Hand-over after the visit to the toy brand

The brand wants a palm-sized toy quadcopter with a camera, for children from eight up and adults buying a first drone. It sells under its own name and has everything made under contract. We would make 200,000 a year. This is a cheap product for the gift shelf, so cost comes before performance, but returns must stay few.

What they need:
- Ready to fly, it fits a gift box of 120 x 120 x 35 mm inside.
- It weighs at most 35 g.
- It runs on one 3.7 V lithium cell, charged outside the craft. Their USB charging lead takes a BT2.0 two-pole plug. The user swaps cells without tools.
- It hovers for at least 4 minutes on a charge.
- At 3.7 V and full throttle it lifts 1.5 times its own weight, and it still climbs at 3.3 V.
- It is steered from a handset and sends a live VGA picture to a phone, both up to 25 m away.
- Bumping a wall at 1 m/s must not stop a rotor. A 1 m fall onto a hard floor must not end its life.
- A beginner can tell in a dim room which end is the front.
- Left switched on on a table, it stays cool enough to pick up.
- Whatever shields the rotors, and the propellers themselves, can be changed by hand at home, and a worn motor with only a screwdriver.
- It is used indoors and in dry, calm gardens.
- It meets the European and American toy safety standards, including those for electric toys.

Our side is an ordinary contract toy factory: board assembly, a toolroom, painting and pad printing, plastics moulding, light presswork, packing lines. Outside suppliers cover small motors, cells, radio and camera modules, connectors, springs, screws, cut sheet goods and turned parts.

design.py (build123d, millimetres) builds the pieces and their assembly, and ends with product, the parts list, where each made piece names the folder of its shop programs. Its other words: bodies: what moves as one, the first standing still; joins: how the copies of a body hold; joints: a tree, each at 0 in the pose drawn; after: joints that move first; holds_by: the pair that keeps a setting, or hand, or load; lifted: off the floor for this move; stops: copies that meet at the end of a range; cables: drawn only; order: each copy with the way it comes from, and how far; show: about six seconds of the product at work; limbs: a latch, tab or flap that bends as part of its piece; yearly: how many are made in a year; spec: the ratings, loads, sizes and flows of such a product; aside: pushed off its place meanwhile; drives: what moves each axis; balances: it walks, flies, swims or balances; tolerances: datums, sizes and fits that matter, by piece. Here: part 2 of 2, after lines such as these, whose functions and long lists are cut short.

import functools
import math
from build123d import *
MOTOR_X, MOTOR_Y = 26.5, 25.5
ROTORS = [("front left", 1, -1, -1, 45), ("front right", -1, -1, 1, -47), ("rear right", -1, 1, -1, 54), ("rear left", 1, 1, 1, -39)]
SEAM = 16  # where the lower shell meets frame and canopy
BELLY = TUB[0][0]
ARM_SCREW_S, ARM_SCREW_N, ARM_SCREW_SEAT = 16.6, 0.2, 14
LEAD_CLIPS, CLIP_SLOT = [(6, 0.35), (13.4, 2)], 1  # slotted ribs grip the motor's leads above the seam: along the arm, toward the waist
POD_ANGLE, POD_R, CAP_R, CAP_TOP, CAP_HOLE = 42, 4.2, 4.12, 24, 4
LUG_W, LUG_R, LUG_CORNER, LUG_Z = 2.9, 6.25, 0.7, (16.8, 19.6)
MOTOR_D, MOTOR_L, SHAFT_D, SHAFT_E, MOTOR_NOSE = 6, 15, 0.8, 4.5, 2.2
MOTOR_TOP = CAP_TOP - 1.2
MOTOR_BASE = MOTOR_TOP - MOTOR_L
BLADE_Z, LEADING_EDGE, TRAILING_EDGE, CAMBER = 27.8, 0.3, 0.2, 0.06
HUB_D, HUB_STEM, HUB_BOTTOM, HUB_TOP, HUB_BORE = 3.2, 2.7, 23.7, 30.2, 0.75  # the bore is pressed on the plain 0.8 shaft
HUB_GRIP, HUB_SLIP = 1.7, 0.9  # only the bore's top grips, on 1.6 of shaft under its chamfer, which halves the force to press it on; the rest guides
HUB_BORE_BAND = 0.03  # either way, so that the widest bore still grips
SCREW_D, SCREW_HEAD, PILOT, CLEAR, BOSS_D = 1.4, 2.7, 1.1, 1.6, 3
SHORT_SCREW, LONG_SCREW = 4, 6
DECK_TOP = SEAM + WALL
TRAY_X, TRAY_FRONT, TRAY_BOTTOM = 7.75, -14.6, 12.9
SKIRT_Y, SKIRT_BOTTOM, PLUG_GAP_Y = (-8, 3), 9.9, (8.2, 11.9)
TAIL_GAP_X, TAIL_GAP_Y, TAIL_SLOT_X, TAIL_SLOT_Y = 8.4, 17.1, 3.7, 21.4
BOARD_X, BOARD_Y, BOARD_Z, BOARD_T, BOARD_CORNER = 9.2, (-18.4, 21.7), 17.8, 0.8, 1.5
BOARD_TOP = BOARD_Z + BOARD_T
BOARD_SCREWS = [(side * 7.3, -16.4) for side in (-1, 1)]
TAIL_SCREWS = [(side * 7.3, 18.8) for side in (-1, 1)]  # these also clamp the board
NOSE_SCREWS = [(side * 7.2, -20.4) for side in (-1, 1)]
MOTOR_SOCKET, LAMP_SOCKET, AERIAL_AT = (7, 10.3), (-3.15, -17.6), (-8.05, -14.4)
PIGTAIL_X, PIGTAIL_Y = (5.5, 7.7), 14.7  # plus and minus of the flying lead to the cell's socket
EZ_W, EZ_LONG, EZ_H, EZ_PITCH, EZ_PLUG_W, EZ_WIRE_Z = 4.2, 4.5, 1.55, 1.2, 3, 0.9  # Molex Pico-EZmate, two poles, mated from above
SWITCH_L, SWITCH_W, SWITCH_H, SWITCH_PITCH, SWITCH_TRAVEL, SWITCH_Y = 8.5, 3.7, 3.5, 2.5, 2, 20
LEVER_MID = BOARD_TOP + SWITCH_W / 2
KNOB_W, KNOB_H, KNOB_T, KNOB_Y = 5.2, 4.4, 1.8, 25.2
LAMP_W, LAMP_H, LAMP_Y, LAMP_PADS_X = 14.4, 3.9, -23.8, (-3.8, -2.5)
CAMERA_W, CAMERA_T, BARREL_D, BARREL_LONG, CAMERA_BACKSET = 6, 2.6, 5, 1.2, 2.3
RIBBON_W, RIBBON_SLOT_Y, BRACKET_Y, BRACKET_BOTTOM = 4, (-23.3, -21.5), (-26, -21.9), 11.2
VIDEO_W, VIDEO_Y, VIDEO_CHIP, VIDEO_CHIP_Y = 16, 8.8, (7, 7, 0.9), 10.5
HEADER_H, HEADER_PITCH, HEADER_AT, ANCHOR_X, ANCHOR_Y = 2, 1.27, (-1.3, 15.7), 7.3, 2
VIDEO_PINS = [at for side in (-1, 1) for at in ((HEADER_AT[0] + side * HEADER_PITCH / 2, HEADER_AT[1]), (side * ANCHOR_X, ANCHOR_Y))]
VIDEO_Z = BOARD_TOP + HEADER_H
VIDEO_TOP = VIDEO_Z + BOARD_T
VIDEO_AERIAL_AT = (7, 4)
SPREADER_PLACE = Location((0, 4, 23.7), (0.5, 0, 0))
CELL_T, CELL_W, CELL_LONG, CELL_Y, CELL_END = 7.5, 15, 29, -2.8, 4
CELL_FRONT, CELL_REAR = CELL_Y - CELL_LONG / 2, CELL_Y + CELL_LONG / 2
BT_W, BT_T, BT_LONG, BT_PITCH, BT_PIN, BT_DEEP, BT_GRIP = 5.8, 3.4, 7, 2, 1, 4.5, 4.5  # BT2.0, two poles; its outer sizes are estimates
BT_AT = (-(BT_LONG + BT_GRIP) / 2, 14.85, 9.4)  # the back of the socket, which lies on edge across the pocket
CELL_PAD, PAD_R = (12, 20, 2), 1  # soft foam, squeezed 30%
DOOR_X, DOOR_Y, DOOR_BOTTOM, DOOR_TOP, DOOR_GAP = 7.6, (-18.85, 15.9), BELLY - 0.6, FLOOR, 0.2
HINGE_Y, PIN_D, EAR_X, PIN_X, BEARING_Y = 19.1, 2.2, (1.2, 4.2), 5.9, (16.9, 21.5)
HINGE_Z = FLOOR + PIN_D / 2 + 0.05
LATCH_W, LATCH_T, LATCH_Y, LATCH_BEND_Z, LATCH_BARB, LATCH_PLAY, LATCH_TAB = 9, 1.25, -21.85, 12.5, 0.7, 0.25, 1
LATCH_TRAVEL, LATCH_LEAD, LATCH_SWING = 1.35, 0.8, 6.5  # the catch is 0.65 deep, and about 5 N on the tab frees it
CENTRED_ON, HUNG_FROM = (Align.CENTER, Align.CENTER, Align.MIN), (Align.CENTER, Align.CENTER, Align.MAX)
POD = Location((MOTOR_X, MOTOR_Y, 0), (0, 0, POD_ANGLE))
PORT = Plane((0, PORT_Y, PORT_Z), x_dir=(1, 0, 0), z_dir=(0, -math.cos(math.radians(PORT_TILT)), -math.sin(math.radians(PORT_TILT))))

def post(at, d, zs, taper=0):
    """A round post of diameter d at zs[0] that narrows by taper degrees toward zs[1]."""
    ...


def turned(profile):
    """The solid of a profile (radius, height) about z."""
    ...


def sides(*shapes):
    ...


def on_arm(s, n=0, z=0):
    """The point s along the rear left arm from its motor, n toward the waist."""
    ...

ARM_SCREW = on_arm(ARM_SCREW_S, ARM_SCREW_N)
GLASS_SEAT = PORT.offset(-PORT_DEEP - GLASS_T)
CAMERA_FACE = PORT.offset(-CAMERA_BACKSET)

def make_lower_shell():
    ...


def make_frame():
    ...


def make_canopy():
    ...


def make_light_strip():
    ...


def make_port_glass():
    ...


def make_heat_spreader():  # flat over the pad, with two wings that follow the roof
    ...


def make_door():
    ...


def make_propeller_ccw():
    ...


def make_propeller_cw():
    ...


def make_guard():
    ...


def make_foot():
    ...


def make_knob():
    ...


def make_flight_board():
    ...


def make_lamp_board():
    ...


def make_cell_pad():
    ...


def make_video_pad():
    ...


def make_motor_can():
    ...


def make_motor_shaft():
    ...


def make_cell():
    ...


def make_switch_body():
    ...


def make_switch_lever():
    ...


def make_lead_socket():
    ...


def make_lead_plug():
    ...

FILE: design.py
def keyed_shell(inset, zs):
    """The outline of the cell's connector: two cut corners key it."""
    with BuildPart() as part:
        with BuildSketch(Plane.XY.offset(zs[0])) as outline:
            Rectangle(BT_W - 2 * inset, BT_T - 2 * inset)
            chamfer(outline.vertices().group_by(Axis.Y)[-1], 0.9 - 0.6 * inset)
        extrude(amount=zs[1] - zs[0])
    return part.part


def make_cell_socket():
    with BuildPart() as socket:  # its leads leave at z = 0
        add(keyed_shell(0, (0, BT_LONG)))
        add(keyed_shell(0.5, (BT_LONG - BT_DEEP, BT_LONG)), mode=Mode.SUBTRACT)
        add(sides(post((BT_PITCH / 2, 0), BT_PIN, (BT_LONG - BT_DEEP, BT_LONG - 0.8))))
    return socket.part


def make_cell_plug():
    with BuildPart() as plug:
        add(keyed_shell(0.55, (BT_LONG - BT_DEEP, BT_LONG)))
        add(keyed_shell(0, (BT_LONG, BT_LONG + BT_GRIP)))  # grip
        add(sides(post((BT_PITCH / 2, 0), BT_PIN - 0.02, (BT_LONG - BT_DEEP, BT_LONG))), mode=Mode.SUBTRACT)  # the sprung pins hold it
    return plug.part


def make_camera():
    with BuildPart() as camera:  # the front of its lens lies on z = 0
        with Locations((0, 0, -BARREL_LONG)):
            Cylinder(BARREL_D / 2, BARREL_LONG, align=CENTRED_ON)
        fillet(camera.edges().sort_by(Axis.Z)[-1], 0.25)
        with Locations((0, 0, -BARREL_LONG - CAMERA_T)):
            Box(CAMERA_W, CAMERA_W, CAMERA_T, align=CENTRED_ON)
    return camera.part


def make_video_board():
    with BuildPart() as board:  # its origin lies over the flight board's
        with Locations((0, VIDEO_Y)):
            Box(VIDEO_W, VIDEO_W, BOARD_T, align=CENTRED_ON)
        with Locations((0, VIDEO_CHIP_Y, BOARD_T)):
            Box(*VIDEO_CHIP, align=CENTRED_ON)  # video and WiFi chip
        with Locations((-5.7, VIDEO_CHIP_Y, BOARD_T)):
            Box(3, 4, 0.8, align=CENTRED_ON)  # memory
        with Locations((0, VIDEO_Y - VIDEO_W / 2 + 1.6, BOARD_T)):
            Box(RIBBON_W + 2, 3, 1, align=CENTRED_ON)  # the ribbon's socket
        with Locations(*[(*at, 0) for at in VIDEO_PINS]):
            Box(HEADER_PITCH, 1.6, HEADER_H, align=HUNG_FROM)  # spacers
            Box(0.4, 0.4, HEADER_H + BOARD_T + 0.7, align=HUNG_FROM)  # pins
    return board.part


def make_screw(long):
    with BuildPart() as screw:
        add(turned([(0, -long), (0.15, -long), (SCREW_D / 2, 1.1 - long), (SCREW_D / 2, 0), (SCREW_HEAD / 2, 0), (SCREW_HEAD / 2, 0.65), (0.95, 1.15), (0, 1.15)]))
        with Locations((0, 0, 1.15)):
            with PolarLocations(0, 2, angular_range=180):
                Box(1.4, 0.35, 1.2, mode=Mode.SUBTRACT)  # cross recess
    return screw.part


UPSIDE_DOWN = (180, 0, 0)


def at_pod(sx, sy, z, turn=None):
    outward = math.degrees(math.atan2(sy * math.sin(math.radians(POD_ANGLE)), sx * math.cos(math.radians(POD_ANGLE))))
    return Location((sx * MOTOR_X, sy * MOTOR_Y, z), (0, 0, outward if turn is None else turn))


PODS = [(sx, sy) for _, sx, sy, _, _ in ROTORS]
SOCKET_PLACES = [Location(Plane((sx * MOTOR_SOCKET[0], sy * MOTOR_SOCKET[1], BOARD_Z), x_dir=(0, -sx, 0), z_dir=(0, 0, -1))) for sx, sy in PODS]
SOCKET_PLACES += [Location((*LAMP_SOCKET, BOARD_TOP))]
BT_PLACE = Location(Plane(BT_AT, x_dir=(0, 0, 1), z_dir=(1, 0, 0)))
SWITCH_PLACE = Location((0, SWITCH_Y, BOARD_TOP), (0, 0, 180))

if __name__ == "__main__":
    can, shaft, guard, foot = make_motor_can(), make_motor_shaft(), make_guard(), make_foot()
    propeller_cw, propeller_ccw = make_propeller_cw(), make_propeller_ccw()
    lead_socket, lead_plug, short_screw, long_screw = make_lead_socket(), make_lead_plug(), make_screw(SHORT_SCREW), make_screw(LONG_SCREW)
    assembly = Compound(children=[
        Location() * make_frame(),  # Frame-1
        Location() * make_lower_shell(),  # Lower shell-1
        Location() * make_canopy(),  # Canopy-1
        Location() * make_light_strip(),  # Light strip-1
        Location() * make_door(),  # Battery door-1
        *[at_pod(*pod, MOTOR_TOP) * can for pod in PODS],  # Motor can
        *[at_pod(*pod, MOTOR_TOP) * shaft for pod in PODS],  # Motor shaft
        *[at_pod(sx, sy, BLADE_Z, turn) * propeller_cw for _, sx, sy, hand, turn in ROTORS if hand < 0],  # Propeller CW
        *[at_pod(sx, sy, BLADE_Z, turn) * propeller_ccw for _, sx, sy, hand, turn in ROTORS if hand > 0],  # Propeller CCW
        *[at_pod(*pod, LUG_Z[1]) * guard for pod in PODS],  # Guard
        *[at_pod(*pod, 0) * foot for pod in PODS],  # Foot
        Location((0, 0, BOARD_Z)) * make_flight_board(),  # Flight board-1
        Location((0, LAMP_Y, DECK_TOP + LAMP_H / 2), (90, 0, 0)) * make_lamp_board(),  # Lamp board-1
        SWITCH_PLACE * make_switch_body(),  # Switch body-1
        SWITCH_PLACE * make_switch_lever(),  # Switch lever-1
        Location((SWITCH_TRAVEL / 2, KNOB_Y, LEVER_MID)) * make_knob(),  # Switch knob-1
        *[place * lead_socket for place in SOCKET_PLACES],  # Lead socket
        *[place * lead_plug for place in SOCKET_PLACES],  # Lead plug
        BT_PLACE * make_cell_socket(),  # Cell socket-1
        BT_PLACE * make_cell_plug(),  # Cell plug-1
        Location((0, CELL_Y, DOOR_TOP)) * make_cell(),  # Cell-1
        Location((0, CELL_Y, TRAY_BOTTOM - CELL_PAD[2])) * make_cell_pad(),  # Cell pad-1
        Location(CAMERA_FACE) * make_camera(),  # Camera-1
        Location(GLASS_SEAT) * make_port_glass(),  # Port glass-1
        Location((0, 0, VIDEO_Z)) * make_video_board(),  # Video board-1
        Location((0, VIDEO_CHIP_Y, VIDEO_TOP + VIDEO_CHIP[2])) * make_video_pad(),  # Video pad-1
        SPREADER_PLACE * make_heat_spreader(),  # Heat spreader-1
        *[Location((sx * ARM_SCREW.X, sy * ARM_SCREW.Y, ARM_SCREW_SEAT), UPSIDE_DOWN) * short_screw for sx, sy in PODS],  # Short screw
        *[Location((*at, BOARD_TOP)) * short_screw for at in BOARD_SCREWS],  # Short screw
        *[Location((*at, SEAM), UPSIDE_DOWN) * short_screw for at in NOSE_SCREWS],  # Short screw
        *[Location((*at, SEAM), UPSIDE_DOWN) * long_screw for at in TAIL_SCREWS],  # Long screw
    ])


AFT, FORE, UP, DOWN, LEFT, RIGHT = [0, 1, 0], [0, -1, 0], [0, 0, 1], [0, 0, -1], [1, 0, 0], [-1, 0, 0]


def motor_lead(sx, sy, side):
    """One of a motor's two leads: round under the can, up the cup's groove, through the arm's two clips and past its screw, into its plug."""
    def in_pod(x, z, way):
        return (POD * Location((x, -side * 0.25, z))).position, Vector(way).rotate(Axis.Z, POD_ANGLE)

    def in_arm(s, n):
        return on_arm(s, n + side * 0.24, SEAM + 0.6), on_arm(1) - on_arm(0)

    way = [in_pod(-0.2, MOTOR_BASE + 0.4, DOWN), in_pod(-1.75, MOTOR_BASE - 1.15, RIGHT), in_pod(-3.3, MOTOR_BASE + 0.4, UP), in_pod(-3.3, SEAM - 1.6, UP),
           *[in_arm(*at) for at in LEAD_CLIPS], in_arm(ARM_SCREW_S + 0.5, 2.4),
           (Vector(MOTOR_SOCKET[0], MOTOR_SOCKET[1] - side * EZ_PITCH / 2, BOARD_Z - EZ_WIRE_Z), Vector(RIGHT))]
    return [["airframe", *([sx * v.X, sy * v.Y, v.Z] for v in point)] for point in way]


def cable(d, finish, *way):
    return {"d": d, "finish": finish, "through": [["airframe", list(at), list(toward)] for at, toward in way]}


def cell_lead(side, colour):
    """From the protection board, taped along the cell's left shoulder, and round its end into the plug."""
    bend, back, y, z = 3.1, BT_AT[0] + BT_LONG + BT_GRIP, BT_AT[1], BT_AT[2] + side * BT_PITCH / 2
    x, shoulder = CELL_W / 2 - 0.6 - side * 0.3, DOOR_TOP + CELL_T + 0.4 + side * 0.42
    return cable(1, colour, ((x - 0.6, CELL_FRONT + 0.4, shoulder - 0.6), AFT), ((x, CELL_FRONT + CELL_END + 1, shoulder), AFT), ((x, SKIRT_Y[1], shoulder), AFT),
                 ((back + bend, y - bend, z + 0.4), (0, 1, -0.25)), ((back, y, z), RIGHT))


def pigtail(side, colour, hole):
    """The socket's flying lead, 28 long: with the cell out, the socket hangs 20 below the hatch. Stowed, it turns back over the socket and bows into the tail."""
    bend, (x, y, z) = 3.1, BT_AT
    z, lane, run = z + side * BT_PITCH / 2, y - side * 0.55, BOARD_Z - bend - 0.55 + side * 0.55
    toward = (Vector(hole, PIGTAIL_Y) - Vector(TAIL_SLOT_X - 0.2, TAIL_GAP_Y + 0.7)).normalized()
    foot = Vector(hole, PIGTAIL_Y, run) - toward * (BOARD_Z - run)
    over, bow = Vector(x, lane, z + 2 * bend), Vector(0.4, 19.3, run)
    chord = (bow - over).normalized()
    return cable(1, colour, ((x, y, z), RIGHT), ((x - bend, lane, z + bend), UP), (over, LEFT), ((over + bow) / 2, 2 * chord.X * chord - Vector(LEFT)), (bow, LEFT),
                 (foot, toward), ((hole, PIGTAIL_Y, BOARD_Z), UP))


def lamp_lead(side, colour, pad):
    """A shallow arch, so that the plug can be lifted out."""
    pin, z = LAMP_SOCKET[0] + side * EZ_PITCH / 2, BOARD_TOP + EZ_WIRE_Z
    return cable(0.5, colour, ((pin, LAMP_SOCKET[1], z), FORE), ((pin, LAMP_SOCKET[1] - 2.7, z + 0.8), FORE), ((pad, LAMP_Y, DECK_TOP + LAMP_H / 2), FORE))


def ribbon():
    """The camera's ribbon. Its bare end is pushed up through the deck's slot, laid over the flight board and latched in the video board's socket."""
    start, y = CAMERA_FACE.from_local_coords((0, 2, -BARREL_LONG - CAMERA_T)), sum(RIBBON_SLOT_Y) / 2
    return cable(0.2, "amber polyimide", (start, -PORT.z_dir), ((0, y, start.Z + 1.3), UP), ((0, y, BOARD_TOP), UP), ((0, y + 2.7, VIDEO_TOP), AFT),
                 ((0, VIDEO_Y - VIDEO_W / 2 + 0.1, VIDEO_TOP + 0.5), AFT))


# Both aerials are quarter-wave wires, 31 long, led outside the boards' edges: the video board's to the nose on the left, the radio's to the tail on the right
AERIALS = [cable(0.5, "black pvc", ((*VIDEO_AERIAL_AT, VIDEO_TOP + 0.25), (1, -0.3, 0)), ((9.9, -1, 21.3), FORE), ((9.6, -12, 21.2), (-0.1, -1, 0)), ((4.9, -19, 21), (-0.15, -1, 0)),
                 ((4.7, -22.6, 18.3), (0, -0.2, -1))),
           cable(0.5, "black pvc", ((*AERIAL_AT, BOARD_TOP), UP), ((-9.4, -11.5, 21.2), (-0.3, 1, 0)), ((-10.2, 0, 21.2), AFT), ((-9.6, 15, 21.2), (0.05, 1, 0)))]
LEAD_COLOURS = {-1: ("red pvc", "blue pvc"), 1: ("white pvc", "black pvc")}
MOTOR = "coreless motor 6 x 15, shaft 0.8, 3.7 V, 50000 rpm"
SWITCH = "slide switch SS12D00G3, SPDT, 0.5 A, 8.5 x 3.7, 2 mm travel, bent pins"
PROPELLERS = {"front left": "Propeller CW-1", "rear right": "Propeller CW-2", "front right": "Propeller CCW-1", "rear left": "Propeller CCW-2"}


def copies(piece, count, first=1):
    return [f"{piece}-{n}" for n in range(first, first + count)]


def spin(seconds, turns):
    return {"move": {f"{name} rotor": 360 * hand * n for (name, _, _, hand, _), n in zip(ROTORS, turns)}, "seconds": seconds, "steady": True}


product = {
    "name": "Mini toy quadcopter",
    "yearly": 200000,
    "pieces": {
        "Frame": {"folder": "frame", "material": "ABS", "finish": "#262424 plastic"},
        "Lower shell": {"folder": "lower_shell", "material": "ABS", "finish": "#262424 plastic"},
        "Canopy": {"folder": "canopy", "material": "ABS", "finish": "#1b1a1a glossy plastic"},
        "Light strip": {"folder": "light_strip", "material": "PC", "finish": "#dfe2e8 plastic"},
        "Battery door": {"folder": "battery_door", "material": "ABS", "finish": "#262424 plastic"},
        "Switch knob": {"folder": "switch_knob", "material": "ABS", "finish": "#1b1a1a plastic"},
        "Propeller CW": {"folder": "propeller_cw", "material": "PP", "finish": "#2e2c2f plastic"},
        "Propeller CCW": {"folder": "propeller_ccw", "material": "PP", "finish": "#2e2c2f plastic"},
        "Guard": {"folder": "guard", "material": "PP", "finish": "#262527 plastic"},
        "Foot": {"folder": "foot", "material": "TPE", "finish": "black rubber"},
        "Flight board": {"folder": "flight_board", "material": "FR4", "finish": "black"},
        "Lamp board": {"folder": "lamp_board", "material": "FR4", "finish": "white"},
        "Cell pad": {"folder": "cell_pad", "material": "foam", "finish": "dark grey foam"},
        "Video pad": {"folder": "video_pad", "material": "silicone", "finish": "grey rubber"},
        "Heat spreader": {"folder": "heat_spreader", "material": "aluminium 1050-H14", "finish": "aluminium"},
        "Port glass": {"folder": "port_glass", "material": "PC", "finish": "#2b292b glossy plastic"},
        "Motor can": {"bought": MOTOR, "material": "steel, nickel plated", "finish": "nickel", "grams": 1.6},
        "Motor shaft": {"bought": MOTOR, "material": "stainless steel", "finish": "steel", "grams": 0.087},
        "Switch body": {"bought": SWITCH, "material": "zinc steel", "finish": "zinc steel", "grams": 0.24},
        "Switch lever": {"bought": SWITCH, "material": "pom", "finish": "black plastic", "grams": 0.04},
        "Cell": {"bought": "lithium polymer pouch cell 751528, 3.7 V, 220 mAh, 25 C, with protection board", "material": "foil pouch, lithium polymer", "finish": "silver foil", "grams": 6},
        "Cell socket": {"bought": "BT2.0 socket on a flying lead of AWG 24, 2 poles, 1.0 banana pins, 9 A", "material": "PA6", "finish": "white plastic", "grams": 0.12},
        "Cell plug": {"bought": "BT2.0 battery plug, 2 poles, 9 A", "material": "PA6", "finish": "white plastic", "grams": 0.12},
        "Lead socket": {"bought": "Molex Pico-EZmate header 78171-0002, 2 poles, 1.2 pitch, 3 A", "material": "PA6", "finish": "black plastic", "grams": 0.04},
        "Lead plug": {"bought": "Molex Pico-EZmate plug 78172-0002, 2 poles, 1.2 pitch, 3 A", "material": "PA6", "finish": "black plastic", "grams": 0.03},
        "Camera": {"bought": "camera module 640 x 480, 6 x 6, on a ribbon", "material": "PC", "finish": "#2b292b glossy plastic", "grams": 0.4},
        "Video board": {"bought": "WiFi video module 3.7 V 0.9 W, 16 x 16, on 1.27 pins, with wire aerial", "material": "FR4", "finish": "green", "grams": 1.1},
        "Short screw": {"bought": f"TAPPING {SCREW_D}x{SHORT_SCREW}"},
        "Long screw": {"bought": f"TAPPING {SCREW_D}x{LONG_SCREW}"},
    },
    "bodies": {
        "airframe": ["Frame-1"],
        **{f"{name} rotor": [f"Motor shaft-{n}", PROPELLERS[name]] for n, (name, *_) in enumerate(ROTORS, 1)},
        "slider": ["Switch lever-1", "Switch knob-1"],
        "door": ["Battery door-1"],
    },
    "joins": [
        *[[can, "Frame-1", "press"] for can in copies("Motor can", 4)],
        *[[PROPELLERS[name], f"Motor shaft-{n}", "press"] for n, (name, *_) in enumerate(ROTORS, 1)],
        *[[guard, "Frame-1", "snap"] for guard in copies("Guard", 4)],
        *[[foot, "Lower shell-1", "snap"] for foot in copies("Foot", 4)],
        *[[part, "Flight board-1", "solder"] for part in [*copies("Lead socket", 5), "Switch body-1", "Video board-1"]],
        # Plugs hold by friction and pull out by hand
        *[[plug, socket, "press"] for plug, socket in zip(copies("Lead plug", 5), copies("Lead socket", 5))],
        ["Cell plug-1", "Cell socket-1", "press"],
        ["Camera-1", "Frame-1", "glue"],
        ["Heat spreader-1", "Canopy-1", "glue"],
        # The pads and the rim of the port's glass are self-adhesive
        ["Port glass-1", "Lower shell-1", "glue"],
        ["Cell pad-1", "Frame-1", "glue"],
        ["Video pad-1", "Video board-1", "glue"],
    ],
    "joints": [
        *[{"name": f"{name} rotor", "type": "hinge", "on": "airframe", "moves": f"{name} rotor", "at": [sx * MOTOR_X, sy * MOTOR_Y, MOTOR_TOP], "axis": UP} for name, sx, sy, _, _ in ROTORS],
        {"name": "power", "type": "slide", "on": "airframe", "moves": "slider", "at": [SWITCH_TRAVEL / 2, SWITCH_Y, LEVER_MID], "axis": [-1, 0, 0], "range": [0, SWITCH_TRAVEL],
         "holds_by": ["Switch lever-1", "Switch body-1"]},
        {"name": "door", "type": "hinge", "on": "airframe", "moves": "door", "at": [0, HINGE_Y, HINGE_Z], "axis": [1, 0, 0], "range": [0, 93], "after": {"latch": LATCH_SWING}, "lifted": True,
         "holds_by": ["Battery door-1", "Lower shell-1"]},
    ],
    "limbs": [{"name": "latch", "of": "Battery door-1", "box": [[-LATCH_W, LATCH_Y - 1, BELLY - LATCH_TAB - 0.5], [LATCH_W, DOOR_Y[0] - 0.6, LATCH_BEND_Z]],
               "at": [0, DOOR_Y[0] - 1.4, LATCH_BEND_Z + 0.5], "axis": [1, 0, 0], "range": [0, LATCH_SWING]}],
    "stops": [{"joint": "door", "at": 0, "between": ["Battery door-1", "Frame-1"]}, {"joint": "door", "at": 93, "between": ["Battery door-1", "Lower shell-1"]}],
    # Direct drive. With these blades (thrust coefficient 0.12) hover takes 0.3 mN m at 26,500 rpm; full power gives 35,000 rpm and 1.7 times the weight in thrust.
    "drives": [{"joint": f"{name} rotor", "by": [f"Motor can-{n}", f"Motor shaft-{n}"], "rated": 0.0003, "peak": 0.0005, "speed": 35000 * 6, "brake": False} for n, (name, *_) in enumerate(ROTORS, 1)],
    "balances": True,
    # Rails: VBAT, 3.7 V from the cell by its plug and the flying lead to J1: 2.3 A in hover, 3.9 A at full speed (the cell gives 5.5 A, the plug bears 9 A).
    #        VM, VBAT behind the 2 milliohm shunt R10, for the motors. The amplifier U5 reports their current, and the controller shortens the pulses to keep it under 4 A.
    #        VSW, 3.7 V behind the switch SW1, 0.3 A: regulator, lamps, video board. The motors' current does not pass the switch.
    #        +3V0 from the regulator U4, 40 mA: controller U1, gyro and accelerometer U2, radio U3, amplifier U5.
    # Motors, 1.4 ohm: 0.5 A each in hover, 0.9 A at full speed, and a peak of 2.6 A at the start or when blocked (plugs 3 A, transistors 5.7 A).
    #        Each lies between VM and a low-side transistor, by two leads through its arm: front left Q1 and J2, front right Q2 and J3, rear right Q3 and J4, rear left Q4 and J5.
    #        A blocked rotor shows on the shunt as more current than the pulses call for; after 0.2 s all four are stopped.
    # Lamps: VSW and Q5, by J6 and two leads. Video board: VSW through the high-side transistor Q6, by its pins in J7; the camera hangs on its ribbon.
    #        The controller opens Q6 after 2 minutes at rest with the rotors stopped, and closes it when the craft is lifted or a stick moves.
    # J2 to J6 share one pin-out: pin 1 is plus (the red or white lead), pin 2 the switched return.
    # There are no brakes or encoders. With SW1 off the controller is dead and resistors hold the four gates low.
    "cables": [
        *[{"d": 0.5, "finish": colour, "through": motor_lead(sx, sy, side)} for _, sx, sy, hand, _ in ROTORS for side, colour in zip((-sx * sy, sx * sy), LEAD_COLOURS[hand])],
        cell_lead(1, "red pvc"), cell_lead(-1, "black pvc"),
        pigtail(1, "red pvc", PIGTAIL_X[0]), pigtail(-1, "black pvc", PIGTAIL_X[1]),
        lamp_lead(-1, "red pvc", LAMP_PADS_X[0]), lamp_lead(1, "black pvc", LAMP_PADS_X[1]),
        ribbon(),
        *AERIALS,
    ],
    "order": [
        {"put": ["Frame-1"]},
        # Each motor goes in with its leads toward the arm, and they are wedged into the arm's clips
        *[{"put": [f"Motor can-{n}", f"Motor shaft-{n}"], "from": DOWN, "travel": 25} for n in range(1, 5)],
        {"put": ["Camera-1"], "from": list(PORT.z_dir), "travel": 12},
        {"put": ["Lamp board-1"], "from": UP, "travel": 15},
        # The board is programmed before the video board covers its test pads, and the socket's flying lead is soldered on
        {"group": "flight controller", "steps": [
            {"put": ["Flight board-1"]},
            {"put": copies("Lead socket", 4), "from": DOWN, "travel": 10},
            {"put": ["Lead socket-5"], "from": UP, "travel": 10},
            {"put": ["Switch body-1", "Switch lever-1"], "from": UP, "travel": 10},
            {"put": ["Video board-1"], "from": UP, "travel": 10},
            {"put": ["Video pad-1"], "from": UP, "travel": 10},
            {"put": ["Switch knob-1"], "from": AFT, "travel": 10},
        ]},
        {"put": ["@flight controller"], "from": UP, "travel": 20},
        {"put": copies("Short screw", 2, 5), "from": UP, "travel": 10},
        # The lamps are plugged in and the camera's ribbon is latched while the top is open
        {"put": ["Lead plug-5"], "from": UP, "travel": 10},
        # From here to the cell's pad the craft lies on its back, and the canopy in a nest
        {"group": "roof", "steps": [
            {"put": ["Canopy-1"]},
            {"put": ["Heat spreader-1"], "from": DOWN, "travel": 15},
            {"put": ["Light strip-1"], "from": DOWN, "travel": 10},
        ]},
        {"put": ["@roof"], "from": UP, "travel": 20},
        {"put": copies("Short screw", 2, 7) + copies("Long screw", 2), "from": DOWN, "travel": 20},
        {"put": copies("Lead plug", 4), "from": DOWN, "travel": 20},
        {"put": ["Cell pad-1"], "from": DOWN, "travel": 15},
        # The motors' backs are still open: each brush plate stands on an anvil, slotted for the leads, while its propeller is pressed on
        {"put": copies("Guard", 4), "from": UP, "travel": 15},
        {"put": list(PROPELLERS.values()), "from": UP, "travel": 10},
        # No cable joins the belly to the rest. It stands upright with the door in its bearings, and the upper half, in which nothing is loose, is lowered onto it
        {"group": "belly", "steps": [
            {"put": ["Lower shell-1"]},
            {"put": copies("Foot", 4), "from": DOWN, "travel": 8},
            {"put": ["Port glass-1"], "from": FORE, "travel": 8},
            {"put": ["Battery door-1"], "from": UP, "travel": 20},
        ]},
        {"put": ["@belly"], "from": DOWN, "travel": 25},
        {"put": copies("Short screw", 4), "from": DOWN, "travel": 20},
        # The cell comes last, through the hatch, as in use: it is plugged in outside, and the pair is tucked in behind it. The open door is taken as set aside
        {"group": "connector", "steps": [{"put": ["Cell socket-1"]}, {"put": ["Cell plug-1"], "from": LEFT, "travel": 8}]},
        *[{"put": [part], "from": DOWN, "travel": 15, "aside": {name: [0, 0, -40] for name in ("Battery door-1", "latch")}} for part in ("Cell-1", "@connector")],
    ],
    "show": [{"move": {"power": SWITCH_TRAVEL}, "seconds": 0.5}, {"light": True, "seconds": 0.4}, spin(1, (1, 1, 1, 1)), spin(1.5, (6, 6, 6, 6)), spin(1.3, (9, 9, 12, 12)), spin(1.3, (15, 12, 18, 15))],
    "tolerances": {piece: {"features": [{"at": [HUB_BORE / 2, 0, MOTOR_TOP + SHAFT_E - HUB_GRIP / 2 - BLADE_Z], "size": [-HUB_BORE_BAND, HUB_BORE_BAND]}]}
                   for piece in ("Propeller CW", "Propeller CCW")},
    "spec": {"grams": 26.5, "size": [106, 104, HUB_TOP], "volts": 3.7},
}
